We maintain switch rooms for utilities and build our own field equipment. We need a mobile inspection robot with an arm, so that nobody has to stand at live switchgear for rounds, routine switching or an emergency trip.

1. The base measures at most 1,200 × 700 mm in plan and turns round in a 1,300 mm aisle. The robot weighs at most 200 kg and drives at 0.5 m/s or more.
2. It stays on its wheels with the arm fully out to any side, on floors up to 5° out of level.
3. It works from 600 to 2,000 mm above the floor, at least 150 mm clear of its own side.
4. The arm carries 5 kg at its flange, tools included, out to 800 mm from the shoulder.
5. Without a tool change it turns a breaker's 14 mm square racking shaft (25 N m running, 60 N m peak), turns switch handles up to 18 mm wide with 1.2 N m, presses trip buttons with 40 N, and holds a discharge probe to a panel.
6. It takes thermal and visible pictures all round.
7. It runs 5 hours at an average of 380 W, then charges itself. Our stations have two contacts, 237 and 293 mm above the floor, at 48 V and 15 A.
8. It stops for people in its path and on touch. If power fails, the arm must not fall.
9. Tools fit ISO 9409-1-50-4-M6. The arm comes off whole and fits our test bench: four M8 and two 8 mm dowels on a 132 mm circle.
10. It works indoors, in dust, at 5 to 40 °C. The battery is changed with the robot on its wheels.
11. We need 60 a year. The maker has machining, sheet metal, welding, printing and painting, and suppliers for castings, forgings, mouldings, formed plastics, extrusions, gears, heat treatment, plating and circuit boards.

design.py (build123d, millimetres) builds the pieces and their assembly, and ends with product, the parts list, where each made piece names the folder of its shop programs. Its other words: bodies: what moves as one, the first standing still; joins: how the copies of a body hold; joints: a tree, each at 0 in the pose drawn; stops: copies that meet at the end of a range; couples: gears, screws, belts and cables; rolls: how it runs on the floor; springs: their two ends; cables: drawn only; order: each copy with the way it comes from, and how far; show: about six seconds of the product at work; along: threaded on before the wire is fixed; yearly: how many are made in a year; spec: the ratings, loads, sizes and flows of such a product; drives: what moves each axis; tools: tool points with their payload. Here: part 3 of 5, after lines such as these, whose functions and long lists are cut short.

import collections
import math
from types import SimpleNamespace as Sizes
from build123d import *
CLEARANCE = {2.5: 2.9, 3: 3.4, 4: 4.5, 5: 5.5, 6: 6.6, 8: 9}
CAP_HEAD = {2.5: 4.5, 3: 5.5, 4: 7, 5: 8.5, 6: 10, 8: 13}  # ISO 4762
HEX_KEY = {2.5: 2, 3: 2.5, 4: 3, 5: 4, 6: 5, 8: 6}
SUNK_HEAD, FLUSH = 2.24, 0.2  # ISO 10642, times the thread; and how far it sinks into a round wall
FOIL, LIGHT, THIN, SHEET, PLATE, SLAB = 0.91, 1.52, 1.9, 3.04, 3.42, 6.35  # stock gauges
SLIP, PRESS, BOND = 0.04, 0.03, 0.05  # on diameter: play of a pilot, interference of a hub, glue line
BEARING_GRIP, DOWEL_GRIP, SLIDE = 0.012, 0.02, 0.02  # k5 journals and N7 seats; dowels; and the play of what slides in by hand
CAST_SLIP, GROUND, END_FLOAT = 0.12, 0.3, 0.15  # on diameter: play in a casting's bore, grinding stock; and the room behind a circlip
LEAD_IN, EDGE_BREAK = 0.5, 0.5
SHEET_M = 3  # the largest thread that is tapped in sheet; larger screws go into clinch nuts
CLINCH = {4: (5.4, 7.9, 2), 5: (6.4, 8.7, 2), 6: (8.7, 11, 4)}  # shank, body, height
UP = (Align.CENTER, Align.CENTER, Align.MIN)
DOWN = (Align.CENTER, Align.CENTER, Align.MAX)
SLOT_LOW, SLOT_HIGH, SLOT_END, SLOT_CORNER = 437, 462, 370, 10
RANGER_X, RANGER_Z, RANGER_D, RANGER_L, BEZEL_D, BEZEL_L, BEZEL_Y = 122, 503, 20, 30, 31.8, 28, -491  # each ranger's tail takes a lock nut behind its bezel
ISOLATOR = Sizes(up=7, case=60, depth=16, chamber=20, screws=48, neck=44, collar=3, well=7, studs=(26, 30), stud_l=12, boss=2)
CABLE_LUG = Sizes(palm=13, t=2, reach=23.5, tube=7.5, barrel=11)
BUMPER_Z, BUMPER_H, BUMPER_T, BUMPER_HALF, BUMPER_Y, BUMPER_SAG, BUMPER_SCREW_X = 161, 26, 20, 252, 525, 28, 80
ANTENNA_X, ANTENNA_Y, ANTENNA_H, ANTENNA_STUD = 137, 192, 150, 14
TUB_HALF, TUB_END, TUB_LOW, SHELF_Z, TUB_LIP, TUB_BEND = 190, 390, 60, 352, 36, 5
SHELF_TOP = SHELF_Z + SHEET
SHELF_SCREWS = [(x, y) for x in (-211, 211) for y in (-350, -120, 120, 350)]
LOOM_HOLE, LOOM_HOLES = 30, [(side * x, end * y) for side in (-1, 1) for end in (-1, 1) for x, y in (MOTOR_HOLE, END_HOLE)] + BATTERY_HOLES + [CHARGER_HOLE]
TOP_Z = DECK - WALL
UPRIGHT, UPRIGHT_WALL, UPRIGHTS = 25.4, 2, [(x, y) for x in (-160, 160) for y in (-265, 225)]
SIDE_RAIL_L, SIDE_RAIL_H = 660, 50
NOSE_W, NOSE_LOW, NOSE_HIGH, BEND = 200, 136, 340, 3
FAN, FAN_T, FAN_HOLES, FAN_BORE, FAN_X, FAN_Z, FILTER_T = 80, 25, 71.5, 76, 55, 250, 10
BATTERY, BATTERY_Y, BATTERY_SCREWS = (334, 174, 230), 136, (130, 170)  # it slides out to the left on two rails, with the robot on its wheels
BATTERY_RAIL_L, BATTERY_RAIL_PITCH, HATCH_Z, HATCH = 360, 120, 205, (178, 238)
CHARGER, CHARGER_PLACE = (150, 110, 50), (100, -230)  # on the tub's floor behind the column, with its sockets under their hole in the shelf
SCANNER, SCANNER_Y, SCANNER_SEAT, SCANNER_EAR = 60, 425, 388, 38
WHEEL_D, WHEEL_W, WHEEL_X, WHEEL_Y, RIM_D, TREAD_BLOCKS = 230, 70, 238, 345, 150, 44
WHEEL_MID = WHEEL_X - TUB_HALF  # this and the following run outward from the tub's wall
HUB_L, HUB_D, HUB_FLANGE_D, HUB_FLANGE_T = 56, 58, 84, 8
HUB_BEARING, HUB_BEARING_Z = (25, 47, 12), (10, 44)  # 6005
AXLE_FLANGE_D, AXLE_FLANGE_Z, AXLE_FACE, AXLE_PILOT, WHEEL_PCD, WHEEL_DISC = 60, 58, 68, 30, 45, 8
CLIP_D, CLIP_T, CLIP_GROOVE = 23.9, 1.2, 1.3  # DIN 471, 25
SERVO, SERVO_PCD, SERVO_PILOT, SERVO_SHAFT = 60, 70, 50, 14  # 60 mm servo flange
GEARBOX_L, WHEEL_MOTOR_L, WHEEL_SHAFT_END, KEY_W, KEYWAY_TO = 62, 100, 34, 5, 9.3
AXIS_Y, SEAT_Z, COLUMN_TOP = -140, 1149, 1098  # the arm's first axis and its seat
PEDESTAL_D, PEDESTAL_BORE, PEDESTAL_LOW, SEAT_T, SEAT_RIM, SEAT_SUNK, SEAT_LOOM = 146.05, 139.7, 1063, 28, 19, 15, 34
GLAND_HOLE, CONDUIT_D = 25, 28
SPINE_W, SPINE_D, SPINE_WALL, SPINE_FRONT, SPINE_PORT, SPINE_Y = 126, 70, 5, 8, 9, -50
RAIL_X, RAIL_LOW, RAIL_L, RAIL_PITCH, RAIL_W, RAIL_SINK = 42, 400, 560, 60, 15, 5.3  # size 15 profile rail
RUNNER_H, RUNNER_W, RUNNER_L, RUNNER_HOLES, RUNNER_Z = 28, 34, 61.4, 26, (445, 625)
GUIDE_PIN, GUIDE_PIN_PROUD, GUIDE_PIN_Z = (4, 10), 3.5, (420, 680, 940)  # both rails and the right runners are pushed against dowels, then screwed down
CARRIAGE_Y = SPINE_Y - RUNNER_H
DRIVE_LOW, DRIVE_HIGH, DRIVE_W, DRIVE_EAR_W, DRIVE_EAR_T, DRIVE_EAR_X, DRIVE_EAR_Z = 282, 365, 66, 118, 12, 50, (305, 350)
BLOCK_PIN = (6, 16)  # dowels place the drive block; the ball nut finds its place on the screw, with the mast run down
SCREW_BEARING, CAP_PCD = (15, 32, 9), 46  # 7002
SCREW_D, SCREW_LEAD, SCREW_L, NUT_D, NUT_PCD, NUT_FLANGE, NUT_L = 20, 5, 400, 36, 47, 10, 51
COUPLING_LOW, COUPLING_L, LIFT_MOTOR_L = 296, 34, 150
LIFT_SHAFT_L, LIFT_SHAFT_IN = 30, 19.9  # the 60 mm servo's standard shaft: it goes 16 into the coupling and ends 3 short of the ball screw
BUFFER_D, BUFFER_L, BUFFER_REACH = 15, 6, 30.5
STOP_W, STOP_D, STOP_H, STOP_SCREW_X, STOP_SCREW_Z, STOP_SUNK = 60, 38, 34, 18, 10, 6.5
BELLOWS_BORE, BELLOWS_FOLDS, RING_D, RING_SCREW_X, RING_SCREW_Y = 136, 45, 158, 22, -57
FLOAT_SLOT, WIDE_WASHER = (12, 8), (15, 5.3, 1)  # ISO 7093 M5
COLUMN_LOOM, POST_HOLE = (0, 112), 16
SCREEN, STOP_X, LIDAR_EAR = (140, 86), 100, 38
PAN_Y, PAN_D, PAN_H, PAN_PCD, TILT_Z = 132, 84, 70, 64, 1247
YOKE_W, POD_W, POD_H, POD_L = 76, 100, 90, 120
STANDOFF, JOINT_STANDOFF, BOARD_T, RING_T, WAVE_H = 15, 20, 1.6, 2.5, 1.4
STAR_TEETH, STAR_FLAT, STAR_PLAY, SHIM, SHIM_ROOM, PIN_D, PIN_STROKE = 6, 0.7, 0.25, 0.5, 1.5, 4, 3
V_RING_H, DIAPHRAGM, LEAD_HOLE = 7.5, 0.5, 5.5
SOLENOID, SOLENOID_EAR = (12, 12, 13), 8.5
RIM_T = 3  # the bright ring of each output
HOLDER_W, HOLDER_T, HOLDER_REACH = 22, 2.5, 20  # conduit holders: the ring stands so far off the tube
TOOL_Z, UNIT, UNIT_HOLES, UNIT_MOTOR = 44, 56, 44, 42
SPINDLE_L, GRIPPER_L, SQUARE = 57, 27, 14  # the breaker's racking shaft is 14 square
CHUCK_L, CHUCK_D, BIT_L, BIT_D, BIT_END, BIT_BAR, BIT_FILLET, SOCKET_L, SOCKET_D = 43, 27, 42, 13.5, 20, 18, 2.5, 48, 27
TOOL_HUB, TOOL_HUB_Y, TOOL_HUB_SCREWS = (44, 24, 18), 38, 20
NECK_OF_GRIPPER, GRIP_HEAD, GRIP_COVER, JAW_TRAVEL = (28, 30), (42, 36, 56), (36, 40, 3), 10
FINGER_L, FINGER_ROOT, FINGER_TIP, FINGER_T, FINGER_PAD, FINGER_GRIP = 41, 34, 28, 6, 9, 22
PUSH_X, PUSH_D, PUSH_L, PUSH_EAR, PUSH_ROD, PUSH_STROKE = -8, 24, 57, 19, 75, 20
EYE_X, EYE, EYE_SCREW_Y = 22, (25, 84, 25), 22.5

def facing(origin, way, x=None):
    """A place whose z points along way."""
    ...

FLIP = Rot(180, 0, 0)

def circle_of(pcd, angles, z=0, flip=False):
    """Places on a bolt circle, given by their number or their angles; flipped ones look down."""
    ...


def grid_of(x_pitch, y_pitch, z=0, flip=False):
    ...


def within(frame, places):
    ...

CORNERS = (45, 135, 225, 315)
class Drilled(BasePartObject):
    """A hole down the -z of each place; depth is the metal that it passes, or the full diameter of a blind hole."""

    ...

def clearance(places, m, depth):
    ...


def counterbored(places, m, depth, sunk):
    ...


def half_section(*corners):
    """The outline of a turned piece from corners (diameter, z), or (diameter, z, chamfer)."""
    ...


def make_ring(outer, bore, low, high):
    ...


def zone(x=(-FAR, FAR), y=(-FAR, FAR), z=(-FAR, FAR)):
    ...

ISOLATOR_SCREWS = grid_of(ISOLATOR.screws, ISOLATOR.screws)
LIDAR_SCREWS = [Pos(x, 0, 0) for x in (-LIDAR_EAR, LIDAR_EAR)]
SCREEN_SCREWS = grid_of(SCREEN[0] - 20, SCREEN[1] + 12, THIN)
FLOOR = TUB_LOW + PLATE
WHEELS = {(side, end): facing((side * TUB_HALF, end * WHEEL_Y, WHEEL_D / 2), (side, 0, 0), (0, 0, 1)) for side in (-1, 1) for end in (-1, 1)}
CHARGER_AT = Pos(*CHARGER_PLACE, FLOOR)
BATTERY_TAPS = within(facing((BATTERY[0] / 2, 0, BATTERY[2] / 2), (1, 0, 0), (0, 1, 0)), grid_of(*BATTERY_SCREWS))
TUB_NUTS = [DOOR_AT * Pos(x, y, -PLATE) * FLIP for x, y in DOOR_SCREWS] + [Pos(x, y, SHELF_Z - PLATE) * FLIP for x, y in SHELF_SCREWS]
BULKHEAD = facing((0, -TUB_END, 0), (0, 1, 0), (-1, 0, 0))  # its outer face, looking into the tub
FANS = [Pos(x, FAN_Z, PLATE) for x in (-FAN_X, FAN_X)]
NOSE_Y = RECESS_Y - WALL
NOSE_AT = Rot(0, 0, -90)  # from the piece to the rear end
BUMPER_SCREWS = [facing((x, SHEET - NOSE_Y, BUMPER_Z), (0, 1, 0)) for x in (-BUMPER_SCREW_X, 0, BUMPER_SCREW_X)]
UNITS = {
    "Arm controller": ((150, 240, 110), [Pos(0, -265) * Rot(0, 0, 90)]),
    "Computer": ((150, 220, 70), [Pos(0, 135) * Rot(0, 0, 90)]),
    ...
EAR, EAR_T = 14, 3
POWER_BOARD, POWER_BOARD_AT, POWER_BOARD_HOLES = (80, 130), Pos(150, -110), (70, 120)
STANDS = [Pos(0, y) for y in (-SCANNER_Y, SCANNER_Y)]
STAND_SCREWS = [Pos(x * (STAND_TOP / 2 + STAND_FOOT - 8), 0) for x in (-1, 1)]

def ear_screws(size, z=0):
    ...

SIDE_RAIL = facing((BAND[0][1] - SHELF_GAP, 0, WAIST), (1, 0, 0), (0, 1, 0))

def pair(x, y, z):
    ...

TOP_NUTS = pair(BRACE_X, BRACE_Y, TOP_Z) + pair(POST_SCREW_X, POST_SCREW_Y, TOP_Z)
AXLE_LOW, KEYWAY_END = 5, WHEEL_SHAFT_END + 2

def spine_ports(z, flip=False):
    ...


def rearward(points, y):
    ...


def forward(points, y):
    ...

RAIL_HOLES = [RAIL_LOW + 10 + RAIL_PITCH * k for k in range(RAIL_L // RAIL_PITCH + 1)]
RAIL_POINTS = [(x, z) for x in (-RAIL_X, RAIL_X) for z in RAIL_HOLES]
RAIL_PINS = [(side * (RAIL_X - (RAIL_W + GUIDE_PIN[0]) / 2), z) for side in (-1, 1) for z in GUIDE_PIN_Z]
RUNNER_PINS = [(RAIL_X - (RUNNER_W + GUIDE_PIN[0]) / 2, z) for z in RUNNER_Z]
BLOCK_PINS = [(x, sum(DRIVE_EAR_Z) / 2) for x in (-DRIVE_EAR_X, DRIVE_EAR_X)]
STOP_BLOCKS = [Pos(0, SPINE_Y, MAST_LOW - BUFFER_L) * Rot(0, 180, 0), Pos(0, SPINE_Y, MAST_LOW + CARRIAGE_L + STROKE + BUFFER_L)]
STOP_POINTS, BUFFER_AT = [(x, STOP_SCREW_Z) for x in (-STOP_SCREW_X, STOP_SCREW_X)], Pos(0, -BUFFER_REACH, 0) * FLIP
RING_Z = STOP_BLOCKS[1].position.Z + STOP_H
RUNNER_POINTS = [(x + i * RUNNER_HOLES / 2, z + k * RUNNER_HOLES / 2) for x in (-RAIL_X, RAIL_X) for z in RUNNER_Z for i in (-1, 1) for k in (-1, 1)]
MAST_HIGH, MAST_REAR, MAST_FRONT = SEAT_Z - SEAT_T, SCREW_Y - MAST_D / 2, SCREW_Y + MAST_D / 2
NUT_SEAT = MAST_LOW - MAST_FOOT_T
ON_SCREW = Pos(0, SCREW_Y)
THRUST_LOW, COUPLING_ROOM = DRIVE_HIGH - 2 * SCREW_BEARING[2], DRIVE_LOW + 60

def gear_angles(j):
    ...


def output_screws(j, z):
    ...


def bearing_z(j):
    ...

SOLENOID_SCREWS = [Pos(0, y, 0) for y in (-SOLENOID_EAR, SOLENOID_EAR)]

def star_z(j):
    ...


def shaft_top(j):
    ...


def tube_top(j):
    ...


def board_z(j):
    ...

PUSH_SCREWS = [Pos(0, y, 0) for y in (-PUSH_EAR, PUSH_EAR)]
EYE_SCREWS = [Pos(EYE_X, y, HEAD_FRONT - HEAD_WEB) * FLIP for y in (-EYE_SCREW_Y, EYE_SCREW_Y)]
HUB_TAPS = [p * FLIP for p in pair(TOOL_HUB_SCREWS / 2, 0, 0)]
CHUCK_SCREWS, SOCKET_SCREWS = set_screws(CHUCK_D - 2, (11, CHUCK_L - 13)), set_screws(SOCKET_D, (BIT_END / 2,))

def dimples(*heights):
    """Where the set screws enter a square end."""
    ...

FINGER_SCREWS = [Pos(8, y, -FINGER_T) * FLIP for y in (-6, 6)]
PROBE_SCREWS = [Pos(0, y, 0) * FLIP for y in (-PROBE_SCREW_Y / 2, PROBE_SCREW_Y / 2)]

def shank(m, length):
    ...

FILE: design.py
def make_screw(standard, m, length):
    sunk = (SUNK_HEAD - 1) * m / 2
    top, head = {
        "ISO4762": (m, [(m, 0), (CAP_HEAD[m], 0), (CAP_HEAD[m], m, 0.1 * m)]),
        "ISO10642": (0, [(m, -sunk), (SUNK_HEAD * m, 0)]),
        "ISO4026": (0, [(m, 0, 0.1 * m)]),
    }[standard]
    key = {"ISO4762": HEX_KEY[m], "ISO10642": round(1.3 * m) / 2, "ISO4026": m / 2}[standard]
    with BuildPart() as screw:
        revolve(half_section(*shank(m, length), *head, (0, top)), Axis.Z)
        with BuildSketch(Plane.XY.offset(top)):
            RegularPolygon(key / 2, 6, major_radius=False)
        extrude(amount=-m / 2, mode=Mode.SUBTRACT)
    return screw.part


def make_tapping_screw():
    with BuildPart() as screw:
        revolve(half_section((0, -9.5), (2.9, -7.5), (2.9, 0), (5.6, 0), (5.6, 2.2, 0.9), (0, 2.2)), Axis.Z)
        with BuildSketch(Plane.XY.offset(2.2)):
            Rectangle(3, 0.7)
            Rectangle(0.7, 3)
        extrude(amount=-1.4, mode=Mode.SUBTRACT)
    return screw.part


def make_dowel(d, length):
    with BuildPart() as dowel:
        revolve(half_section((0, 0), (d, 0, LEAD_IN), (d, length, LEAD_IN), (0, length)), Axis.Z)
    return dowel.part


STANDOFFS = {2.5: (4.5, 6), 3: (5.5, 6), 4: (7, 8), 5: (8, 8)}  # across flats, and length of the stud


def make_standoff(m, length):
    flats, stud = STANDOFFS[m]
    with BuildPart() as standoff:
        with BuildSketch():
            RegularPolygon(flats / 2, 6, major_radius=False)
        extrude(amount=length)
        revolve(half_section(*shank(m, stud), (m, 0), (0, 0)), Axis.Z)
        with Locations((0, 0, length)):
            Cylinder(m / 2, 8, align=DOWN, mode=Mode.SUBTRACT)
    return standoff.part


def make_nut(m, flats, height):
    with BuildPart() as nut:
        with BuildSketch():
            RegularPolygon(flats / 2, 6, major_radius=False)
            Circle(m / 2, mode=Mode.SUBTRACT)
        extrude(amount=height)
    return nut.part


def make_clinch_nut(m):
    neck, body, height = CLINCH[m]
    with BuildPart() as nut:
        revolve(half_section((m, -0.9), (neck, -0.9), (neck, 0), (body, 0), (body, height), (m, height)), Axis.Z)
    return nut.part


def make_race(size, inner):
    bore, outer, width = size
    parting, low, high = bore + 0.32 * (outer - bore), 0.35 * width, 0.65 * width
    with BuildPart() as race:
        add(make_ring(parting, bore, 0, width) if inner else make_ring(outer, parting + 0.3, 0, width))
        if inner:
            add(make_ring(outer, parting - 1.6, low - 0.05, high + 0.05), mode=Mode.SUBTRACT)
        else:
            add(make_ring(outer, parting - 1.3, low, high))
    return race.part


def make_circlip(d, t):
    with BuildPart() as ring:
        with BuildSketch():
            with Locations((0, -0.5)):
                Circle(d / 2 + 2.5)
            with Locations((-4, d / 2 + 1.5), (4, d / 2 + 1.5)):
                Circle(2.4)
                Circle(1, mode=Mode.SUBTRACT)
            Circle(d / 2, mode=Mode.SUBTRACT)
            Rectangle(4.2, d, align=(Align.CENTER, Align.MIN), mode=Mode.SUBTRACT)
        extrude(amount=t)
    return ring.part


def make_wave(d, bore, t, height, waves=3):
    """A wave washer at its working height."""
    swing, places = (height - t) / 2, 12 * waves
    edge = lambda across: Edge.make_spline([p.position + (0, 0, swing + swing * math.cos(2 * math.pi * waves * k / places)) for k, p in enumerate(circle_of(across, places))], periodic=True)
    with BuildPart() as washer:
        extrude(Face.make_surface_from_curves(edge(bore), edge(d)), amount=t, dir=(0, 0, 1))
    return washer.part


def make_bush(hole, panel):
    with BuildPart() as bush:
        revolve(half_section((hole - 2, -panel - 1.5), (hole + 2, -panel - 1.5), (hole + 2, -panel), (hole, -panel), (hole, 0), (hole + 2, 0), (hole + 2, 1.5), (hole - 2, 1.5)), Axis.Z)
    return bush.part


def make_sleeve_grommet(hole, length):
    with BuildPart() as grommet:
        revolve(half_section((hole - 2, -length), (hole, -length, 0.3), (hole, 0), (hole + 3, 0), (hole + 3, 1.5), (hole - 2, 1.5, LEAD_IN)), Axis.Z)
    return grommet.part


TAG_T = 0.8


def make_ring_terminal():
    with BuildPart() as terminal:
        with BuildSketch():
            SlotCenterPoint((4, 0), (8, 0), 8)
            Circle(2.15, mode=Mode.SUBTRACT)
        extrude(amount=TAG_T)
        with Locations((8, 0, 0)):
            Cylinder(3, 12, align=UP)
    return terminal.part


# ---------------------------------------------------------------- wheels and their drives
def servo_section(relief=0):
    with BuildSketch() as section:
        RectangleRounded(SERVO, SERVO, 4)
        if relief:
            with GridLocations(SERVO, SERVO, 2, 2):
                RectangleRounded(relief, relief, 5, mode=Mode.SUBTRACT)
    return section.sketch


GEARBOX_HOLES = circle_of(SERVO_PCD, CORNERS)
WHEEL_PLUG = Pos(SERVO / 2, 0, -GEARBOX_L - WHEEL_MOTOR_L + 25) * Rot(0, 90, 0)


def plug(*places, size=(16, 14, 10)):
    """The keyed socket that takes a unit's cable."""
    with Locations(*places):
        Box(*size, align=UP)


def make_wheel_drive():
    with BuildPart() as drive:
        extrude(servo_section(), -12)
        Cylinder(SERVO / 2 - 1, GEARBOX_L, align=DOWN)
        extrude(Pos(0, 0, -GEARBOX_L) * servo_section(22), -WHEEL_MOTOR_L)
        Cylinder(SERVO_PILOT / 2 - SLIP / 2, PLATE + 3, align=UP)
        plug(WHEEL_PLUG)
        Cylinder(SERVO_SHAFT / 2 + 0.05, 40, mode=Mode.SUBTRACT)
        with Locations((0, 0, -20)):
            Cylinder(SERVO_SHAFT, 6, align=UP, mode=Mode.SUBTRACT)
        Drilled(GEARBOX_HOLES, 5, 12)
    return drive.part


def make_wheel_shaft():
    """The gearbox's output, in one with its planet carrier."""
    d, carrier, low = SERVO_SHAFT - SLIDE, 2 * SERVO_SHAFT - 0.2, -PLATE - 19.9  # it slides into the axle by hand; the key drives
    with BuildPart() as shaft:
        revolve(half_section((0, low), (carrier, low), (carrier, low + 5.8), (d, low + 5.8), (d, WHEEL_SHAFT_END, LEAD_IN), (0, WHEEL_SHAFT_END)), Axis.Z)
        add(zone((0, KEYWAY_TO - 0.3), (0.01 - KEY_W / 2, KEY_W / 2 - 0.01), (AXLE_LOW + 3, WHEEL_SHAFT_END - 2)))
    return shaft.part


def make_rim():
    low, high, disc = WHEEL_MID - WHEEL_W / 2 + 2, WHEEL_MID + WHEEL_W / 2 - 2, AXLE_FACE + WHEEL_DISC
    with BuildPart() as rim:
        revolve(half_section((AXLE_PILOT, AXLE_FACE, LEAD_IN), (RIM_D - 10, AXLE_FACE, 3), (RIM_D - 10, low), (RIM_D, low), (RIM_D, high), (RIM_D - 10, high), (RIM_D - 10, disc), (AXLE_PILOT, disc)), Axis.Z)
        clearance(circle_of(WHEEL_PCD, 4, disc), 6, WHEEL_DISC)
    return rim.part


def make_tyre():
    low, high = WHEEL_MID - WHEEL_W / 2, WHEEL_MID + WHEEL_W / 2
    ribs = [c for z in (WHEEL_MID - 12, WHEEL_MID + 12) for c in ((WHEEL_D, z - 2), (WHEEL_D - 8, z - 2), (WHEEL_D - 8, z + 2), (WHEEL_D, z + 2))]
    with BuildPart() as tyre:
        revolve(half_section((RIM_D, low + 2), (RIM_D + 16, low), (WHEEL_D, low, 6), *ribs, (WHEEL_D, high, 6), (RIM_D + 16, high), (RIM_D, high - 2)), Axis.Z)
        with Locations((0, 0, low + 9), (0, 0, high - 9)), PolarLocations(WHEEL_D / 2, TREAD_BLOCKS, start_angle=180 / TREAD_BLOCKS):
            Box(8, 5, 20, mode=Mode.SUBTRACT)
    return tyre.part


# ---------------------------------------------------------------- lift
def rail_section(play=0):
    w, waist, h = RAIL_W / 2 + play, 5.5 + play, RAIL_W + play
    side = [(w, -play), (w, 6.75), (waist, 8.7), (waist, 10.2), (w, 12), (w, h)]
    with BuildSketch() as section:
        Polygon(*side, *[(-x, y) for x, y in side[::-1]], align=None)
    return section.sketch


def make_rail():
    with BuildPart() as rail:
        extrude(rail_section(), RAIL_L)
        Drilled(forward([(0, z - RAIL_LOW) for z in RAIL_HOLES], RAIL_W), CLEARANCE[4], RAIL_W, counterbore=(7.5, RAIL_SINK))
    return rail.part


RUNNER_TAPS = forward([(i * RUNNER_HOLES / 2, k * RUNNER_HOLES / 2) for i in (-1, 1) for k in (-1, 1)], RUNNER_H)


def make_runner():
    with BuildPart() as runner:
        add(zone((-RUNNER_W / 2, RUNNER_W / 2), (4.3, RUNNER_H), (-19.7, 19.7)))
        add(zone((0.5 - RUNNER_W / 2, RUNNER_W / 2 - 0.5), (4.3, RUNNER_H - 1.2), (-RUNNER_L / 2, RUNNER_L / 2)))
        extrude(rail_section(0.15), RUNNER_L, both=True, mode=Mode.SUBTRACT)
        Drilled(RUNNER_TAPS, 4, 5.5)
    return runner.part


JOURNAL_L, SCREW_END, LOCK_NUT_H = 30, (12, 20), 8.6


def make_ball_screw():
    journal, tip = SCREW_BEARING[0], -JOURNAL_L - SCREW_END[1]
    with BuildPart() as screw:
        revolve(half_section((0, tip), (SCREW_END[0], tip, LEAD_IN), (SCREW_END[0], -JOURNAL_L), (journal, -JOURNAL_L, LEAD_IN), (journal, 0), (SCREW_D, 0), (SCREW_D, SCREW_L, 1), (0, SCREW_L)), Axis.Z)
    return screw.part


def make_ball_nut():
    with BuildPart() as nut:
        Cylinder(29, NUT_FLANGE, align=DOWN)
        Box(58, 44, NUT_FLANGE, align=DOWN, mode=Mode.INTERSECT)
        revolve(half_section((0, 0), (NUT_D, 0), (NUT_D, NUT_L - NUT_FLANGE, 0.8), (0, NUT_L - NUT_FLANGE)), Axis.Z)
        Cylinder(SCREW_D / 2 + 0.2, 2 * NUT_L, mode=Mode.SUBTRACT)
        clearance(circle_of(NUT_PCD, (0, 180, *CORNERS)), 6, NUT_FLANGE)
    return nut.part


def make_lock_nut():
    with BuildPart() as nut:
        revolve(half_section((SCREW_BEARING[0], 0), (21, 0), (21, 2.5), (24, 2.5), (24, LOCK_NUT_H - 1), (20, LOCK_NUT_H), (SCREW_BEARING[0], LOCK_NUT_H)), Axis.Z)
        with PolarLocations(12.5, 4):
            Box(4, 4, 2 * LOCK_NUT_H, mode=Mode.SUBTRACT)
    return nut.part


def make_coupling():
    middle = COUPLING_L / 2
    with BuildPart() as coupling:
        revolve(half_section((SERVO_SHAFT, 0), (34, 0, LEAD_IN), (34, 12), (28, 12), (28, COUPLING_L - 12), (34, COUPLING_L - 12), (34, COUPLING_L, LEAD_IN),
                             (SCREW_END[0], COUPLING_L), (SCREW_END[0], middle), (SERVO_SHAFT, middle)), Axis.Z)
    return coupling.part


LIFT_PLUG = facing((SERVO / 2, 0, 30 - LIFT_MOTOR_L), (1, 0, 0))
MOTOR_FLANGE_T = 8


def make_lift_motor():
    with BuildPart() as motor:
        extrude(servo_section(), -MOTOR_FLANGE_T)
        extrude(servo_section(22), -LIFT_MOTOR_L)
        Cylinder(SERVO_PILOT / 2 - SLIP / 2, 3, align=UP)
        plug(LIFT_PLUG)
        Cylinder(SERVO_SHAFT / 2 + 0.05, 40, mode=Mode.SUBTRACT)
        clearance(GEARBOX_HOLES, 5, MOTOR_FLANGE_T)
    return motor.part


def make_lift_shaft():
    return make_dowel(SERVO_SHAFT, LIFT_SHAFT_IN + LIFT_SHAFT_L)


def make_buffer():
    with BuildPart() as buffer:
        revolve(half_section(*shank(4, 10), (4, 0), (BUFFER_D, 0), (BUFFER_D, BUFFER_L, 1), (0, BUFFER_L)), Axis.Z)
    return buffer.part


def make_bellows():
    """Folded up, from the ring to the pedestal's rim."""
    low, high, cuff, cloth = RING_Z + SHEET, PEDESTAL_LOW, 3, 0.25
    pleats = [(PEDESTAL_D if k % 2 else BELLOWS_BORE + 0.5, low + cuff + (high - low - 2 * cuff) * k / (2 * BELLOWS_FOLDS)) for k in range(2 * BELLOWS_FOLDS + 1)]
    inner = [(d - 2 * cloth, z) for d, z in pleats[::-1]]
    with BuildPart() as bellows:
        revolve(half_section((BELLOWS_BORE, low), (PEDESTAL_D, low), (PEDESTAL_D, low + cuff), *pleats, (PEDESTAL_D, high - cuff), (PEDESTAL_D, high), (BELLOWS_BORE, high), *inner), Axis.Z)
    return bellows.part


def make_stud_holder(m, reach, bore, wall, width):
    """A ring on a stud, with its axis along x."""
    with BuildPart() as holder:
        revolve(half_section(*shank(m, 6), (m, 0), (2 * m, 0), (2 * m, reach - bore / 2 - 0.5), (0, reach - bore / 2 - 0.5)), Axis.Z)
        with Locations((0, 0, reach)):
            Cylinder(bore / 2 + wall, width, rotation=(0, 90, 0))
            Cylinder(bore / 2, width, rotation=(0, 90, 0), mode=Mode.SUBTRACT)
    return holder.part


# ---------------------------------------------------------------- supply, controllers and sensors
# Angled plugs on the battery's left end, each with its width: plus, minus and data. Their cables leave upward
BATTERY_PLUGS = [(Pos(-BATTERY[0] / 2 - 12, y, BATTERY[2] - 28), width) for y, width in ((20, 18), (52, 18), (4, 10))]


def make_battery():
    with BuildPart() as battery:
        Box(*BATTERY, align=UP)
        fillet(battery.edges().filter_by(Axis.Z), 8)
        for place, width in BATTERY_PLUGS:
            plug(place * FLIP, size=(24, width, 24))
        with BuildSketch(Plane.XY.offset(BATTERY[2] / 3)):  # handle
            with Locations((-BATTERY[0] / 2, 0)):
                RectangleRounded(68, 124, 12)
                RectangleRounded(52, 108, 4, mode=Mode.SUBTRACT)
        extrude(amount=12)
        Drilled(BATTERY_TAPS, 8, 14)
    return battery.part


def make_unit(size):
    with BuildPart() as unit:
        Box(*size, align=UP)
        fillet(unit.edges().filter_by(Axis.Z), 2)
        Box(size[0] - 6, size[1] + 2 * EAR, EAR_T, align=UP)
        plug(Pos(0, 0, size[2]), size=(size[0] - 12, size[1] - 12, 6))
        clearance(ear_screws(size, EAR_T), SHEET_M, EAR_T)
    return unit.part

def make_fan_frame():
    with BuildPart() as frame:
        with BuildSketch():
            RectangleRounded(FAN, FAN, 4)
            Circle(FAN_BORE / 2, mode=Mode.SUBTRACT)
        extrude(amount=FAN_T)
        Cylinder(17.5, 3, align=UP)
        with PolarLocations(0, 2):
            Box(4, FAN - 2, 3, align=UP)
        Drilled(grid_of(FAN_HOLES, FAN_HOLES, FAN_T), 4.3, FAN_T)
    return frame.part


FILTER_TAPS = grid_of(FAN_HOLES, FAN_HOLES, flip=True)


def make_fan_filter():
    with BuildPart() as guard:
        with BuildSketch():
            RectangleRounded(FAN + 3, FAN + 3, 4)
        extrude(amount=FILTER_T)
        Cylinder(FAN_BORE / 2, FILTER_T - 2, align=UP, mode=Mode.SUBTRACT)
        with BuildSketch(Plane.XY.offset(FILTER_T)):
            with GridLocations(0, 6, 1, 11):
                Rectangle(FAN, 4)
            Circle(FAN_BORE / 2, mode=Mode.INTERSECT)
        extrude(amount=-2, mode=Mode.SUBTRACT)
        Drilled(FILTER_TAPS, 4, 8)
    return guard.part


def make_fan_rotor():
    with BuildPart() as rotor:
        add(make_dowel(35, FAN_T - 4).moved(Pos(0, 0, 3.4)))
        with Locations((0, 0, 14)), PolarLocations(26, 7):
            Box(19, 20, 1, rotation=(45, 0, 0))
    return rotor.part


SCANNER_PLUG = facing((0, SCANNER / 2, 20), (0, 1, 0))


def make_scanner():
    eye = (SLOT_LOW + SLOT_HIGH) / 2 - SCANNER_SEAT
    with BuildPart() as scanner:
        Box(SCANNER, SCANNER, eye - 17, align=UP)
        fillet(scanner.edges().filter_by(Axis.Z), 6)
        Box(2 * SCANNER_EAR + 14, 30, EAR_T, align=UP)
        revolve(half_section((0, 0), (50, 0), (50, eye - 14), (56, eye + 14), (56, eye + 22, 2), (0, eye + 22)), Axis.Z)
        plug(SCANNER_PLUG)
        clearance(pair(SCANNER_EAR, 0, EAR_T), SHEET_M, EAR_T)
    return scanner.part


def make_ranger():
    with BuildPart() as ranger:
        revolve(half_section((0, -RANGER_L), (RANGER_D, -RANGER_L, LEAD_IN), (RANGER_D, 0, LEAD_IN), (RANGER_D - 4, 0), (RANGER_D - 4, -0.5), (0, -0.5)), Axis.Z)
    return ranger.part


def make_antenna():
    with BuildPart() as antenna:
        revolve(half_section(*shank(8, ANTENNA_STUD), (8, 0), (20, 0), (20, 5, 1), (12, 5), (12, 26), (16, 32), (16, ANTENNA_H, 3), (0, ANTENNA_H)), Axis.Z)
    return antenna.part


BUMPER_TAPS = within(Pos(0, -SHEET), BUMPER_SCREWS)


def make_bumper():
    tip = BUMPER_SAG - BUMPER_Y
    with BuildPart() as bumper:
        with BuildSketch(Plane.XY.offset(BUMPER_Z - BUMPER_H / 2)):
            SlotArc(ThreePointArc((BUMPER_T / 2 - BUMPER_HALF, tip + BUMPER_T / 2), (0, BUMPER_T / 2 - BUMPER_Y), (BUMPER_HALF - BUMPER_T / 2, tip + BUMPER_T / 2)), BUMPER_T)
        extrude(amount=BUMPER_H)
        fillet(bumper.edges().group_by(Axis.Z)[0] + bumper.edges().group_by(Axis.Z)[-1], 4)
        add(zone((-NOSE_W / 2, NOSE_W / 2), (-NOSE_Y - 10, -NOSE_Y), (BUMPER_Z - 8, BUMPER_Z + 8)))
        add(zone((-NOSE_W / 2 - 1, NOSE_W / 2 + 1), (-NOSE_Y, 0)), mode=Mode.SUBTRACT)
        Drilled(BUMPER_TAPS, 5, 11)
    return bumper.part


SWITCH_D, SWITCH_COLLAR, SWITCH_NECK, SWITCH_DEEP, STOP_TRAVEL = 22, (29.5, 11), 13, 47, 5
SWITCH_WELL = 7
SWITCH_CATCH = (14, 14.5, 3)  # stem, bead and the stem's length: the contact block snaps over it


def make_switch_body():
    with BuildPart() as body:
        stem, bead, under, collar = SWITCH_CATCH[0], SWITCH_CATCH[1], -SWITCH_NECK - SWITCH_CATCH[2], SWITCH_COLLAR[1]
        revolve(half_section((0, under - 1.5), (stem - 1, under - 1.5), (bead, under), (stem, under), (stem, -SWITCH_NECK), (SWITCH_D, -SWITCH_NECK), (SWITCH_D, 0), (SWITCH_COLLAR[0], 0), (SWITCH_COLLAR[0], collar, 1), (18.3, collar), (18.3, collar - SWITCH_WELL), (0, collar - SWITCH_WELL)), Axis.Z)
    return body.part


def make_switch_contacts():
    with BuildPart() as contacts:
        with Locations((0, 0, -SWITCH_NECK)):
            Box(SWITCH_COLLAR[0], SWITCH_COLLAR[0], 6, align=DOWN)
            Box(20, 38, SWITCH_DEEP - SWITCH_NECK, align=DOWN)
        stem, bead, length = SWITCH_CATCH
        Drilled([Pos(0, 0, -SWITCH_NECK - length - 2) * FLIP], stem + 0.1, length + 2, counterbore=(bead + 0.3, 2.05))
    return contacts.part


def make_stop_head():
    with BuildPart() as head:
        revolve(half_section((0, 4 + STOP_TRAVEL), (18, 4 + STOP_TRAVEL), (18, 20), (40, 20), (40, 39), (0, 39)), Axis.Z)
        fillet(head.edges().sort_by(Axis.Z)[-1], 9)
    return head.part


ISOLATOR_TAPS, ISOLATOR_BACK = within(Pos(0, 0, -THIN), ISOLATOR_SCREWS), -THIN - ISOLATOR.depth - ISOLATOR.chamber
# The faces that the lugs lie on, each with its x pointing to the side: the battery's pole, then the dock's
ISOLATOR_STUDS = [facing(p.position, (0, 0, -1), (p.position.X, 0, 0)) for p in grid_of(*ISOLATOR.studs, ISOLATOR_BACK - ISOLATOR.boss)]


def make_isolator_body():
    s = ISOLATOR
    with BuildPart() as body:
        with BuildSketch(Plane.XY.offset(-THIN)):
            RectangleRounded(s.case, s.case, 5)
        extrude(amount=-s.depth)
        revolve(half_section((0, -THIN), (s.neck, -THIN), (s.neck, s.collar, 1), (0, s.collar)), Axis.Z)
        Drilled([Pos(0, 0, s.collar)], 18.3, s.well)
        Drilled(ISOLATOR_TAPS, 4, 8)
    return body.part


def make_isolator_contacts():
    s = ISOLATOR
    with BuildPart() as contacts:
        with BuildSketch(Plane.XY.offset(ISOLATOR_BACK)):
            RectangleRounded(s.case - 4, s.case - 4, 10)
        extrude(amount=s.chamber)
        with Locations((0, 0, ISOLATOR_BACK)):
            Box(2, s.case - 8, s.boss + CABLE_LUG.t, align=DOWN)  # barrier between the poles
    return contacts.part


def make_isolator_stud():
    s = ISOLATOR
    with BuildPart() as stud:
        revolve(half_section((0, -s.boss), (16, -s.boss), (16, 0), (8, 0), (8, s.stud_l, LEAD_IN), (0, s.stud_l)), Axis.Z)
    return stud.part


def make_isolator_knob():
    """It stays behind the bumper's edge."""
    with BuildPart() as knob:
        low, disc = ISOLATOR.collar - ISOLATOR.well + 0.1, ISOLATOR.collar + 0.5
        revolve(half_section((0, low), (18, low), (18, disc), (42, disc), (42, disc + 2), (0, disc + 2)), Axis.Z)
        with BuildSketch(Plane.XY.offset(disc + 2)):
            SlotOverall(40, 10, rotation=90)
        extrude(amount=8)
    return knob.part


def make_cable_lug():
    s = CABLE_LUG
    with BuildPart() as lug:
        with BuildSketch():
            SlotCenterPoint((s.palm / 4, 0), (s.palm / 2, 0), s.palm)
            Circle(4.2, mode=Mode.SUBTRACT)
        extrude(amount=s.t)
        with Locations(facing((s.reach, 0, s.tube / 2 + 0.2), (1, 0, 0))):
            Cylinder(s.tube / 2, s.barrel + 2, align=DOWN)
    return lug.part


SCREEN_TAPS = within(Pos(0, 0, -THIN), SCREEN_SCREWS)


def make_screen():
    with BuildPart() as screen:
        Box(SCREEN[0] + 12, SCREEN[1] + 20, 14, align=DOWN)
        with BuildSketch():
            RectangleRounded(SCREEN[0] - 1, SCREEN[1] - 1, 3)
        extrude(amount=THIN)
        Drilled(SCREEN_TAPS, 3, 8)
    return screen.part


def make_lidar():
    with BuildPart() as lidar:
        Box(2 * LIDAR_EAR + 12, 30, THIN, align=UP)
        Box(56, 56, 34, align=UP)
        with Locations((0, 0, 34)):
            Sphere(24)
        clearance(within(Pos(0, 0, THIN), LIDAR_SCREWS), 3, THIN)
    return lidar.part


PAN_TAPS, POD_X, POD_GLASS = circle_of(PAN_PCD, CORNERS, flip=True), YOKE_W / 2 + 4 + POD_W / 2, (80, 76, 2)
PODS = [facing((x, -POD_L / 2, 0), (0, -1, 0), (1, 0, 0)) for x in (-POD_X, POD_X)]


def make_pan_base():
    with BuildPart() as base:
        revolve(half_section((0, 0), (PAN_D, 0, 1), (PAN_D, PAN_H, 3), (40.2, PAN_H), (40.2, PAN_H - 20), (0, PAN_H - 20)), Axis.Z)
        Drilled(PAN_TAPS, 5, 12)
    return base.part


def make_yoke():
    low = COLUMN_TOP + PAN_H - TILT_Z
    with BuildPart() as yoke:
        with BuildSketch(Plane.YZ):
            Circle(POD_H / 2)
            Rectangle(POD_H, -low - 0.5, align=(Align.CENTER, Align.MAX))
        extrude(amount=YOKE_W / 2, both=True)
        fillet([e for x in (0, -1) for e in yoke.faces().sort_by(Axis.X)[x].edges() if e.center().Z > low + 1], 8)
        with Locations((0, 0, low - 19.9)):
            Cylinder(20, 30, align=UP)
        Cylinder(15.1, YOKE_W, rotation=(0, 90, 0), mode=Mode.SUBTRACT)
    return yoke.part


def make_pods():
    with BuildPart() as pods:
        with Locations((-POD_X, 0, 0), (POD_X, 0, 0)):
            Box(POD_W, POD_L, POD_H)
        fillet(pods.edges().filter_by(Axis.Y), 12)
        fillet(pods.edges().group_by(Axis.Y)[0] + pods.edges().group_by(Axis.Y)[-1], 4)
        Cylinder(15, 2 * POD_X, rotation=(0, 90, 0))
    return pods.part


def make_pod_glass():
    with BuildPart() as glass:
        with BuildSketch():
            RectangleRounded(*POD_GLASS[:2], 7)
        extrude(amount=POD_GLASS[2])
    return glass.part


def make_lens(d):
    with BuildPart() as lens:
        revolve(half_section((0, 0), (d, 0), (d, 2, LEAD_IN), (0.8 * d, 2), (0.7 * d, 1), (0, 1.5)), Axis.Z)
    return lens.part


GLAND_H, GLAND_THREAD = 28, 14


def make_gland():
    with BuildPart() as gland:
        with BuildSketch():
            RegularPolygon(17, 6, major_radius=False)
        extrude(amount=8)
        revolve(half_section((0, -GLAND_THREAD), (GLAND_HOLE, -GLAND_THREAD, LEAD_IN), (GLAND_HOLE, 0), (33, 0), (33, GLAND_H, 1), (0, GLAND_H)), Axis.Z)
        revolve(half_section((0, -GLAND_THREAD), (19, -GLAND_THREAD), (19, 10), (CONDUIT_D + 0.5, 10), (CONDUIT_D + 0.5, GLAND_H), (0, GLAND_H)), Axis.Z, mode=Mode.SUBTRACT)
    return gland.part


ELBOW_GLAND_R, ELBOW_GLAND_L, ELBOW_GLAND_THREAD = 20, 22, 10  # its bend, the socket that points along x, and its thread
ELBOW_GLAND_MOUTH = facing((ELBOW_GLAND_R + ELBOW_GLAND_L, 0, ELBOW_GLAND_R), (1, 0, 0))


def make_elbow_gland():
    with BuildPart() as gland:
        with BuildSketch():
            RegularPolygon(17, 6, major_radius=False)
            Circle(9.5, mode=Mode.SUBTRACT)
        extrude(amount=3)
        add(make_ring(GLAND_HOLE, 19, -ELBOW_GLAND_THREAD, 0))
        with BuildSketch():
            Circle(13)
            Circle(9.5, mode=Mode.SUBTRACT)
        revolve(axis=Axis((ELBOW_GLAND_R, 0, 0), (0, 1, 0)), revolution_arc=90)
        socket = half_section((19, -ELBOW_GLAND_L), (33, -ELBOW_GLAND_L), (33, 0, 1), (CONDUIT_D + 0.5, 0), (CONDUIT_D + 0.5, 4 - ELBOW_GLAND_L), (19, 4 - ELBOW_GLAND_L))
        revolve(ELBOW_GLAND_MOUTH * socket, Axis((0, 0, ELBOW_GLAND_R), (1, 0, 0)))
    return gland.part


def holder_ring(r, slant):
    return Pos(r + HOLDER_REACH, 0, 0) * Rot(slant, 0, 0)


def make_holder(r, slant):
    with BuildPart() as holder:
        Cylinder(r + HOLDER_T, HOLDER_W)
        with Locations((r + 2, 0, 0)):
            Box(8, 20, HOLDER_W - 6)
        with Locations(holder_ring(r, slant)):
            Cylinder(CONDUIT_D / 2 + 4, HOLDER_W)
            Cylinder(CONDUIT_D / 2 + 1, 3 * HOLDER_W, mode=Mode.SUBTRACT)
        Cylinder(r, 2 * HOLDER_W, mode=Mode.SUBTRACT)
    return holder.part


# ---------------------------------------------------------------- inside the arm's joints
def gear_screws(j, z):
    return circle_of(j.gear_pcd, gear_angles(j), z, flip=True)


def make_gear_ring(j):
    """The crossed roller bearing's outer ring."""
    with BuildPart() as ring:
        add(make_ring(j.gear_d - SLIP, j.out_d + 0.2, j.ring_low, j.ring_high))
        clearance(gear_screws(j, j.ring_low), j.m, j.ring_high - j.ring_low)
    return ring.part


def make_flexspline(j):
    top = j.ring_high + j.brim
    with BuildPart() as cup:
        revolve(half_section((j.cup - 1, j.cam[0]), (j.cup, j.cam[0]), (j.cup, top - 2 * DIAPHRAGM), (j.out_d + 2, top - 2 * DIAPHRAGM), (j.out_d + 2, j.ring_high), (j.gear_d - SLIP, j.ring_high),
                             (j.gear_d - SLIP, top), (j.out_d + 2, top), (j.out_d + 2, top - DIAPHRAGM), (j.cup - 1, top - DIAPHRAGM)), Axis.Z)
        clearance(gear_screws(j, j.ring_high), j.m, j.brim)
    return cup.part


def make_gear_output(j):
    """The circular spline, in one with the bearing's inner ring."""
    with BuildPart() as spline:
        add(make_ring(j.out_d, j.cup + 0.2, j.gear_face, j.ring_high))
        Drilled(output_screws(j, j.gear_face), j.m, 2.5 * j.m)
    return spline.part


def make_wave_generator(j):
    return make_ring(j.cup - 1.2, j.cam_d, *j.cam)


def slots(j):
    return circle_of((j.stator + j.air) / 2 - 1, 12, j.stack[1])


def make_stator(j):
    with BuildPart() as stator:
        add(make_ring(j.stator, j.air, *j.stack))
        Drilled(slots(j), (j.stator - j.air) / 4, j.stack[1] - j.stack[0])
    return stator.part


def make_windings(j):
    with BuildPart() as windings:
        with Locations(*slots(j)):
            Cylinder((j.stator - j.air) / 8, j.stack[1] - j.stack[0], align=DOWN)
        add([make_ring(j.stator - 4, j.air + 1.5, z, z + j.winding) for z in (j.stack[0] - j.winding, j.stack[1])])
    return windings.part


def make_rotor(j):
    return make_ring(j.air - 1, j.rotor, j.stack[0] - 2, j.stack[1] + 2)


def make_motor_ring(j):
    return make_ring(j.rings[0], j.hub_d, shaft_top(j) - RING_T, shaft_top(j))


def make_output_ring(j):
    """Bonded with a retaining compound of medium strength, which lets go for service."""
    return make_ring(j.rings[1], j.tube[0] + BOND, tube_top(j) - RING_T, tube_top(j))


def make_tube_bush(j):
    """In the rotor shaft's tail: it keeps the cable tube's far end, and with it the output's encoder ring, on the axis."""
    return make_ring(j.bush[0] + PRESS, j.tube[0] + 0.06, shaft_top(j) - j.bush[1], shaft_top(j))


def spring_z(j):
    return bearing_z(j) + j.bearing[2]


def shim_z(j):
    return star_z(j) - LIGHT - SHIM


def make_brake_spring(j):
    return make_ring(j.spring.d, j.spring.bore, 0, shim_z(j) - spring_z(j))


def make_read_head(j):
    """It hangs under the board and looks down on both rings."""
    step, outer = j.rings[1] / 2 + 0.5, j.rings[0] / 2 + 2
    with BuildPart() as head:
        add(zone((j.tube[0] / 2 + 1, outer), (-4, 4), (tube_top(j) + 0.6, board_z(j))))
        add(zone((step, outer), (-4, 4), (shaft_top(j) + 0.6, board_z(j))))
    return head.part


SOLENOID_FOOT = 1.5


def make_solenoid():
    with BuildPart() as solenoid:
        Box(*SOLENOID, align=UP)
        Box(6, 2 * SOLENOID_EAR + 5, SOLENOID_FOOT, align=UP)
        Drilled([facing((-SOLENOID[0] / 2, 0, SOLENOID[2] / 2), (-1, 0, 0))], PIN_D + 0.1, SOLENOID[0] - 2)
        clearance(within(Pos(0, 0, SOLENOID_FOOT), SOLENOID_SCREWS), 2.5, SOLENOID_FOOT)
    return solenoid.part


BRAKE_PIN_AT = facing((-SOLENOID[0] / 2 - 0.5, 0, SOLENOID[2] / 2), (1, 0, 0))


def make_brake_pin():
    return make_dowel(PIN_D, SOLENOID[0] - 1.5)


def make_bearing_washer(j):
    return make_wave(j.wave.d, j.wave.bore, j.wave.t, WAVE_H)


def make_shaft_seal(j):
    """A V-ring on the rotor shaft's waist; its lip bears on the grease disc."""
    disc, bore, d = j.seat - j.carrier_t, j.waist - 0.8, j.waist + 7
    with BuildPart() as seal:
        revolve(half_section((bore, disc - V_RING_H), (d, disc - V_RING_H), (d, disc - 3), (bore + 3, disc - 3), (d, disc - 0.6), (d, disc + 0.2), (d - 1.5, disc + 0.2), (bore, disc - 2.6)), Axis.Z)
    return seal.part


def make_seal(j):
    """A V-ring on the output's hub; its lip bears on the housing's end."""
    seat, bore = j.mate + RIM_T, j.hub - 1.65
    with BuildPart() as seal:
        revolve(half_section((bore, seat), (2 * j.r - 1, seat), (2 * j.r - 1, j.end + 0.25), (2 * j.r - 3, j.end + 0.25), (2 * j.r - 4, j.end - 0.3), (bore, j.end - 0.3)), Axis.Z)
    return seal.part


# ---------------------------------------------------------------- the tool head's units; z points away from the cheek
def unit_screws(length):
    return grid_of(UNIT_HOLES, UNIT_HOLES, length)


def case_screw(place):
    """The sunk head of a screw in a unit's case."""
    with Locations(place):
        Cylinder(3.2, 1.5, align=DOWN, mode=Mode.SUBTRACT)
        Cylinder(2.75, 1.5, align=DOWN)
        Cylinder(1.3, 1.2, align=DOWN, mode=Mode.SUBTRACT)


def make_tool_drive(length, pilot=None):
    case = length - pilot[1] if pilot else length
    with BuildPart() as drive:
        with BuildSketch():
            RectangleRounded(UNIT, UNIT, 3)
        extrude(amount=case)
        counterbored(unit_screws(case), 4, case, 4)
        if pilot:
            revolve(half_section((0, case), (pilot[0], case), (pilot[0], length, LEAD_IN), (0, length)), Axis.Z)
            case_screw(facing((UNIT / 2, 0, 15), (1, 0, 0)))
        revolve(half_section((0, -28), (UNIT_MOTOR, -28, 1), (UNIT_MOTOR, 0), (0, 0)), Axis.Z)
        Drilled([Pos(0, 0, length)], 20.1, 15)
    return drive.part


def make_tool_hub():
    with BuildPart() as hub:
        with BuildSketch():
            RectangleRounded(*TOOL_HUB[:2], 3)
        extrude(amount=TOOL_HUB[2])
        Drilled(HUB_TAPS, 3, 6)
    return hub.part


def make_spindle_shaft():
    with BuildPart() as shaft:
        revolve(half_section((0, -14.9), (20, -14.9), (20, 2), (0, 2)), Axis.Z)
        Box(SQUARE, SQUARE, 2 + BIT_END, align=UP)
        dimples(2 + CHUCK_SCREWS[0].position.Z)
    return shaft.part


GRIP_FACE, JAW, JAW_GUIDE = NECK_OF_GRIPPER[1] + GRIP_HEAD[0], (17, 24, 8), 8


def make_grip_head():
    with BuildPart() as head:
        revolve(half_section((0, -14.9), (20, -14.9), (20, 0.5), (NECK_OF_GRIPPER[0], 0.5), NECK_OF_GRIPPER, (0, NECK_OF_GRIPPER[1])), Axis.Z)
        with BuildSketch(Plane.XY.offset(NECK_OF_GRIPPER[1])):
            RectangleRounded(GRIP_HEAD[2], GRIP_HEAD[1], 4)
        extrude(amount=GRIP_HEAD[0])
        reach = JAW_TRAVEL + FINGER_PAD
        add(zone((-reach, reach), (-JAW[1] / 2 - 0.05, JAW[1] / 2 + 0.05), (GRIP_FACE - JAW_GUIDE, GRIP_FACE)), mode=Mode.SUBTRACT)
        with BuildSketch(Plane.XZ.offset(GRIP_HEAD[1] / 2)):
            with Locations((0, GRIP_FACE - GRIP_HEAD[0] / 2)):
                RectangleRounded(*GRIP_COVER[:2], 2)
        extrude(amount=GRIP_COVER[2])
        for y, z in ((0, GRIP_FACE - 15), (-10.5, NECK_OF_GRIPPER[1] + 5)):
            case_screw(facing((GRIP_HEAD[2] / 2, y, z), (1, 0, 0)))
    return head.part


JAW_TAPS = within(Pos(0, 0, FINGER_T), FINGER_SCREWS)


def make_jaw():
    with BuildPart() as jaw:
        add(zone((-JAW_GUIDE - 0.45, JAW[0]), (-JAW[1] / 2, JAW[1] / 2), (0, JAW[2])))
        Drilled(JAW_TAPS, 3, JAW[2])
    return jaw.part


def make_push_case():
    with BuildPart() as case:
        with BuildSketch():
            SlotCenterToCenter(2 * PUSH_EAR, 12, rotation=90)
        extrude(amount=4)
        revolve(half_section((0, 0), (PUSH_D, 0), (PUSH_D, PUSH_L, 1), (8.1, PUSH_L), (8.1, 20), (0, 20)), Axis.Z)
        clearance(within(Pos(0, 0, 4), PUSH_SCREWS), 3, 4)
    return case.part


def make_push_rod():
    with BuildPart() as rod:
        revolve(half_section((0, 20), (8, 20), (8, PUSH_ROD, 0.3), (3, PUSH_ROD), (3, PUSH_ROD - 9), (0, PUSH_ROD - 9)), Axis.Z)
    return rod.part


def make_probe():
    with BuildPart() as probe:
        revolve(half_section((6.5, 0), (26, 0), (26, 10, 1), (19, 10), (19, 16, 1), (12, 16), (6.5, 12)), Axis.Z)
        Drilled(PROBE_SCREWS, 2.5, 6)
    return probe.part


EYE_TAPS = [Pos(0, p.position.Y, 0) * FLIP for p in EYE_SCREWS]


def make_stereo_camera():
    with BuildPart() as camera:
        with BuildSketch():
            SlotOverall(EYE[1], EYE[0], rotation=90)
        extrude(amount=EYE[2])
        with BuildSketch(Plane.XY.offset(EYE[2])):
            SlotOverall(EYE[1] - 4, EYE[0] - 4, rotation=90)
        extrude(amount=-1, mode=Mode.SUBTRACT)
        Drilled(EYE_TAPS, 3, 6)
    return camera.part


def make_camera_glass():
    with BuildPart() as glass:
        with BuildSketch(Plane.XY.offset(EYE[2] - 1)):
            SlotOverall(EYE[1] - 4, EYE[0] - 4, rotation=90)
            with GridLocations(0, 28, 1, 3):
                Circle(4, mode=Mode.SUBTRACT)
        extrude(amount=1)
    return glass.part


# ================================================================ where each copy stands, and how it gets there
PLACES, BODIES = collections.defaultdict(list), collections.defaultdict(list, base=[])
JOINS, JOINTS, COUPLES, DRIVES, SCREWS = [], [], [], [], {}
HOME, X, Y, Z = Pos(), Vector(1, 0, 0), Vector(0, 1, 0), Vector(0, 0, 1)
CAP, SUNK, GRUB = "ISO4762", "ISO10642", "ISO4026"  # all go in with medium thread locker, but for those that hold plastics


def point(place, at=(0, 0, 0)):
    return [round(c, 4) for c in (place * Pos(*at)).position]


def along(place, way=Z):
    return [round(c, 6) for c in (place * Pos(way)).position - place.position]


def stand(piece, place, body="base"):
    PLACES[piece].append(place)
    BODIES[body].append(f"{piece}-{len(PLACES[piece])}")
    return BODIES[body][-1]


def join(how, first, *others):
    JOINS.extend([first, other, how] for other in others)


def joint(name, kind, on, moves, place, span=None, way=Z, **more):
    JOINTS.append({"name": name, "type": kind, "on": on, "moves": moves, "at": point(place), "axis": along(place, way), **({"range": span} if span else {}), **more})


def drive(name, by, rated, peak, speed, brake=False):
    DRIVES.append({"joint": name, "by": by, "rated": rated, "peak": peak, "speed": speed, "brake": brake})


class Bench(list):
    """The steps of one assembly."""

    def bring(self, copies, way, travel):
        self.append({"put": copies, "from": list(way), "travel": travel} if self else {"put": copies})
        return copies

    def by_way_of(self, *moves):
        """The last step has these further moves, counted from its place outward."""
        step = self[-1]
        step["path"] = [list(move) for move in (Vector(step.pop("from")) * step.pop("travel"), *moves)]

    def put(self, piece, place, way=Z, travel=60, body="base"):
        """One copy, which comes from that way of its own place."""
        return self.bring([stand(piece, place, body)], along(place, way), travel)[0]

    def unit(self, parts, place, way=Z, travel=60):
        """The parts of a bought unit, each with its body and, if it has one, its place in the unit."""
        return self.bring([stand(piece, place * (at[0] if at else HOME), body) for piece, body, *at in parts], along(place, way), travel)

    def each(self, piece, places, travel, body="base"):
        """Copies that come down their own z; those of one direction make one step."""
        lots = collections.defaultdict(list)
        for place in places:
            lots[tuple(along(place))].append(stand(piece, place, body))
        return [copy for way, lot in lots.items() for copy in self.bring(lot, way, travel)]

    def screw(self, standard, m, length, places, body="base", travel=None, bright=False):
        name = ("Bright cap" if bright else {CAP: "Cap", SUNK: "Sunk", GRUB: "Set"}[standard]) + f" screw M{m}x{length}"
        SCREWS[name] = {"bought": f"{standard} M{m}x{length}", **({"finish": "zinc steel"} if bright else {})}
        return self.each(name, places, travel or length + 2 * m, body)

    def screw_in_slots(self, places):
        self.each("Wide washer", places, 10)
        self.screw(CAP, 5, 10, [p * Pos(0, 0, WIDE_WASHER[2]) for p in places])

    def group(self, name, steps, way, travel):
        self.append({"group": name, "steps": list(steps)})
        self.append({"put": ["@" + name], "from": list(way), "travel": travel})


def bearing(name, inner, outer):
    return [(f"{name} inner ring", inner), (f"{name} outer ring", outer)]


order = Bench()
ENDS = {-1: HOME, 1: Rot(0, 0, 180)}  # from the rear end to either end

# ---------------------------------------------------------------- tub, fans and wheels
tub = order.put("Tub", HOME)
for end, turn in ENDS.items():
    bulkhead = order.put("Bulkhead", turn * BULKHEAD, -Z, 20)
    join("weld", bulkhead, tub, order.put("Nose", turn * NOSE_AT, X, 20))
for side in (-1, 1):
    join("weld", tub, order.put("Battery rail", facing((-BATTERY_RAIL_L / 2, BATTERY_Y + side * BATTERY_RAIL_PITCH / 2, FLOOR + UPRIGHT / 2), X, Z), X, 20))
join("press", tub, *order.each("Clinch nut M6", TUB_NUTS, 10))
for end, turn in ENDS.items():
    for fan in within(turn * BULKHEAD, FANS):
        order.put("Fan filter", fan * Pos(0, 0, -PLATE) * FLIP, Z, 5)
        order.by_way_of(X * math.copysign(NOSE_W, fan.position.X))
        name = f"fan {len(PLACES['Fan frame']) + 1}"
        drive(name, order.unit([("Fan frame", "base"), ("Fan rotor", name)], fan, Z, 30), 0.004, 0.008, 18000)
        joint(name, "hinge", "base", name, fan)
        order.screw(CAP, 4, 35, within(fan, grid_of(FAN_HOLES, FAN_HOLES, FAN_T)))
    order.put("Bumper", turn, -Y, 30)
    order.screw(CAP, 5, 12, within(turn, BUMPER_SCREWS))
    order.by_way_of(Y * -end * 30, X * NOSE_W)

WHEEL_NAMES = {(side, end): f"{'rear' if end < 0 else 'front'} {'left' if side < 0 else 'right'} wheel" for side, end in WHEELS}
for corner, at in WHEELS.items():
    name, hub = WHEEL_NAMES[corner], Bench()
    housing = hub.put("Hub", at)
    near, far = (at * Pos(0, 0, z) for z in HUB_BEARING_Z)
    # The axle is pressed into the far bearing while a tube, through the open hub, backs its inner ring. The near bearing follows under a flat sleeve
    # that bears on both its rings, with the axle's face and the hub's flange on a stepped nest: no force passes the balls
    rings = [hub.unit(bearing("Wheel bearing", name, "base"), far, Z, 30)]
    axle = hub.put("Axle", at, Z, 60, name)
    rings.append(hub.unit(bearing("Wheel bearing", name, "base"), near, -Z, 30))
    hub.put("Circlip", at * Pos(0, 0, HUB_BEARING_Z[0] - END_FLOAT - CLIP_GROOVE), -Z, 20, name)
    join("press", housing, *[outer for _, outer in rings])
    join("press", axle, *[inner for inner, _ in rings])
    order.group(name + " hub", hub, along(at), 20)
    motor = order.unit([("Wheel drive", "base", Pos(0, 0, -PLATE)), ("Wheel drive shaft", name)], at, -Z, 42)
    order.by_way_of(Y * -corner[1] * 80, Z * SHELF_Z)
    drive(name, motor, 40, 80, 300, brake=True)  # 0.64 N m through 70 to 1; 0.6 m/s. Turning on the spot takes 28 N m
    order.screw(CAP, 5, 20, within(at, circle_of(SERVO_PCD, CORNERS, HUB_FLANGE_T)))
    order.unit([("Rim", name), ("Tyre", name)], at, Z, 80)
    order.screw(CAP, 6, 16, within(at, circle_of(WHEEL_PCD, 4, AXLE_FACE + WHEEL_DISC)), name)
    joint(name, "hinge", "base", name, at, way=Z * -corner[0])
order.put("Charger", CHARGER_AT, Z, SHELF_Z)
order.screw(CAP, SHEET_M, 6, within(CHARGER_AT, ear_screws(CHARGER, EAR_T)), travel=CHARGER[2] + 20)

# ---------------------------------------------------------------- upper frame with its controllers
frame, ON_SHELF = Bench(), Pos(0, 0, SHELF_TOP)
shelf = frame.put("Shelf", HOME)
join("weld", shelf, *[frame.put("Side rail", turn * SIDE_RAIL, Z, 10) for turn in ENDS.values()])
uprights = frame.each("Upright", [ON_SHELF * Pos(*p) for p in UPRIGHTS], 10)
top_frame = frame.put("Top frame", HOME, Z, 10)
for plate in (shelf, top_frame):
    join("weld", plate, *uprights)
join("press", top_frame, *frame.each("Clinch nut M5", [p * Pos(0, 0, -SHEET) * FLIP for p in TOP_NUTS], 10))
order.group("upper frame", frame, Z, 40)
order.screw(CAP, 6, 12, [ON_SHELF * Pos(*p) for p in SHELF_SCREWS])
order.each("Large grommet", [ON_SHELF * Pos(*p) for p in LOOM_HOLES] + [Pos(*COLUMN_LOOM, TOP_Z)], SIDE_RAIL_H)
order.each("Standoff M3x15", within(ON_SHELF * POWER_BOARD_AT, grid_of(*POWER_BOARD_HOLES)), SIDE_RAIL_H)
order.put("Power board", ON_SHELF * POWER_BOARD_AT * Pos(0, 0, STANDOFF), Z, SIDE_RAIL_H)
order.screw(CAP, 3, 6, within(ON_SHELF * POWER_BOARD_AT, grid_of(*POWER_BOARD_HOLES, STANDOFF + BOARD_T)), travel=SIDE_RAIL_H)
for name, (size, places) in UNITS.items():
    order.each(name, within(ON_SHELF, places), SIDE_RAIL_H)
    order.screw(CAP, SHEET_M, 6, [ON_SHELF * place * p for place in places for p in ear_screws(size, EAR_T)], travel=size[2] + 20)
for turn in ENDS.values():
    at = turn * STANDS[0]
    order.put("Scanner stand", at, Z, 10)
    order.screw(CAP, SHEET_M, 6, within(at * ON_SHELF * Pos(0, 0, SHEET), STAND_SCREWS))
    order.put("Scanner", at * Pos(0, 0, SCANNER_SEAT), Z, 10)
    order.screw(CAP, SHEET_M, 6, within(at, pair(SCANNER_EAR, 0, SCANNER_SEAT + EAR_T)))

# ---------------------------------------------------------------- lift
lift, carriage, spindle, screw = Bench(), Bench(), Bench(), Bench()
lift.put("Spine", HOME)
join("press", "Spine-1", *lift.each("Guide dowel", rearward(RAIL_PINS, SPINE_Y + GUIDE_PIN[1] - GUIDE_PIN_PROUD), 12), *lift.each("Block dowel", rearward(BLOCK_PINS, SPINE_Y + BLOCK_PIN[1] / 2), 12))
lift.put("Column foot", HOME, -Z, 20)
lift.screw(CAP, 8, 25, spine_ports(FLOOR + 9, flip=True))
for x in (-RAIL_X, RAIL_X):
    lift.put("Rail", Pos(x, SPINE_Y, RAIL_LOW) * Rot(0, 0, 180), Y, 20)
lift.screw(CAP, 4, 16, rearward(RAIL_POINTS, SPINE_Y - RAIL_W + RAIL_SINK))
for z in RUNNER_Z:
    lift.each("Runner", [Pos(x, SPINE_Y, z) * Rot(0, 0, 180) for x in (-RAIL_X, RAIL_X)], RAIL_LOW + RAIL_L + RUNNER_L - z, "mast")
BUFFERS = []
for k, at in enumerate(STOP_BLOCKS):
    stop = Bench()
    stop.put("Stop block", at)
    BUFFERS.append(stop.put("Buffer", at * BUFFER_AT, Z, 14))
    lift.group(f"stop {k + 1}", stop, -Y, 20)
    lift.screw(CAP, 6, 40, within(at, rearward(STOP_POINTS, STOP_SUNK - STOP_D)))
join("press", carriage.put("Carriage", HOME, body="mast"), *carriage.each("Guide dowel", forward(RUNNER_PINS, CARRIAGE_Y - GUIDE_PIN[1] + GUIDE_PIN_PROUD), 12, "mast"))
lift.group("carriage", carriage, -Y, 20)
lift.screw(CAP, 4, 12, rearward(RUNNER_POINTS, MAST_FRONT + 4.5), "mast")

block = spindle.put("Drive block", HOME)
rings = [spindle.unit(bearing("Screw bearing", "lift screw", "base"), ON_SCREW * Pos(0, 0, THRUST_LOW + k * SCREW_BEARING[2]), Z, 25) for k in (0, 1)]
join("press", block, *[outer for _, outer in rings])
spindle.put("Bearing cap", ON_SCREW * Pos(0, 0, DRIVE_HIGH), Z, 10)
spindle.screw(CAP, 4, 10, within(ON_SCREW, circle_of(CAP_PCD, 4, DRIVE_HIGH + SHEET)))
ball_screw, ball_nut = screw.unit([("Ball screw", "lift screw", Pos(0, 0, DRIVE_HIGH)), ("Ball nut", "mast", Pos(0, 0, NUT_SEAT))], ON_SCREW)
screw.put("Mast foot", HOME, Z, SCREW_L, "mast")
screw.screw(CAP, 6, 20, within(ON_SCREW, circle_of(NUT_PCD, CORNERS, NUT_SEAT - NUT_FLANGE, flip=True)), "mast")
spindle.group("ball screw", screw, Z, 60)
spindle.put("Lock nut", ON_SCREW * Pos(0, 0, THRUST_LOW - LOCK_NUT_H), -Z, 70, "lift screw")
coupling = spindle.put("Coupling", ON_SCREW * Pos(0, 0, COUPLING_LOW), -Z, 55, "lift screw")
LIFT_MOTOR_AT = ON_SCREW * Pos(0, 0, DRIVE_LOW)

lift_motor = spindle.unit([("Lift motor", "base"), ("Lift motor shaft", "lift screw", Pos(0, 0, -LIFT_SHAFT_IN))], LIFT_MOTOR_AT, -Z, 40)
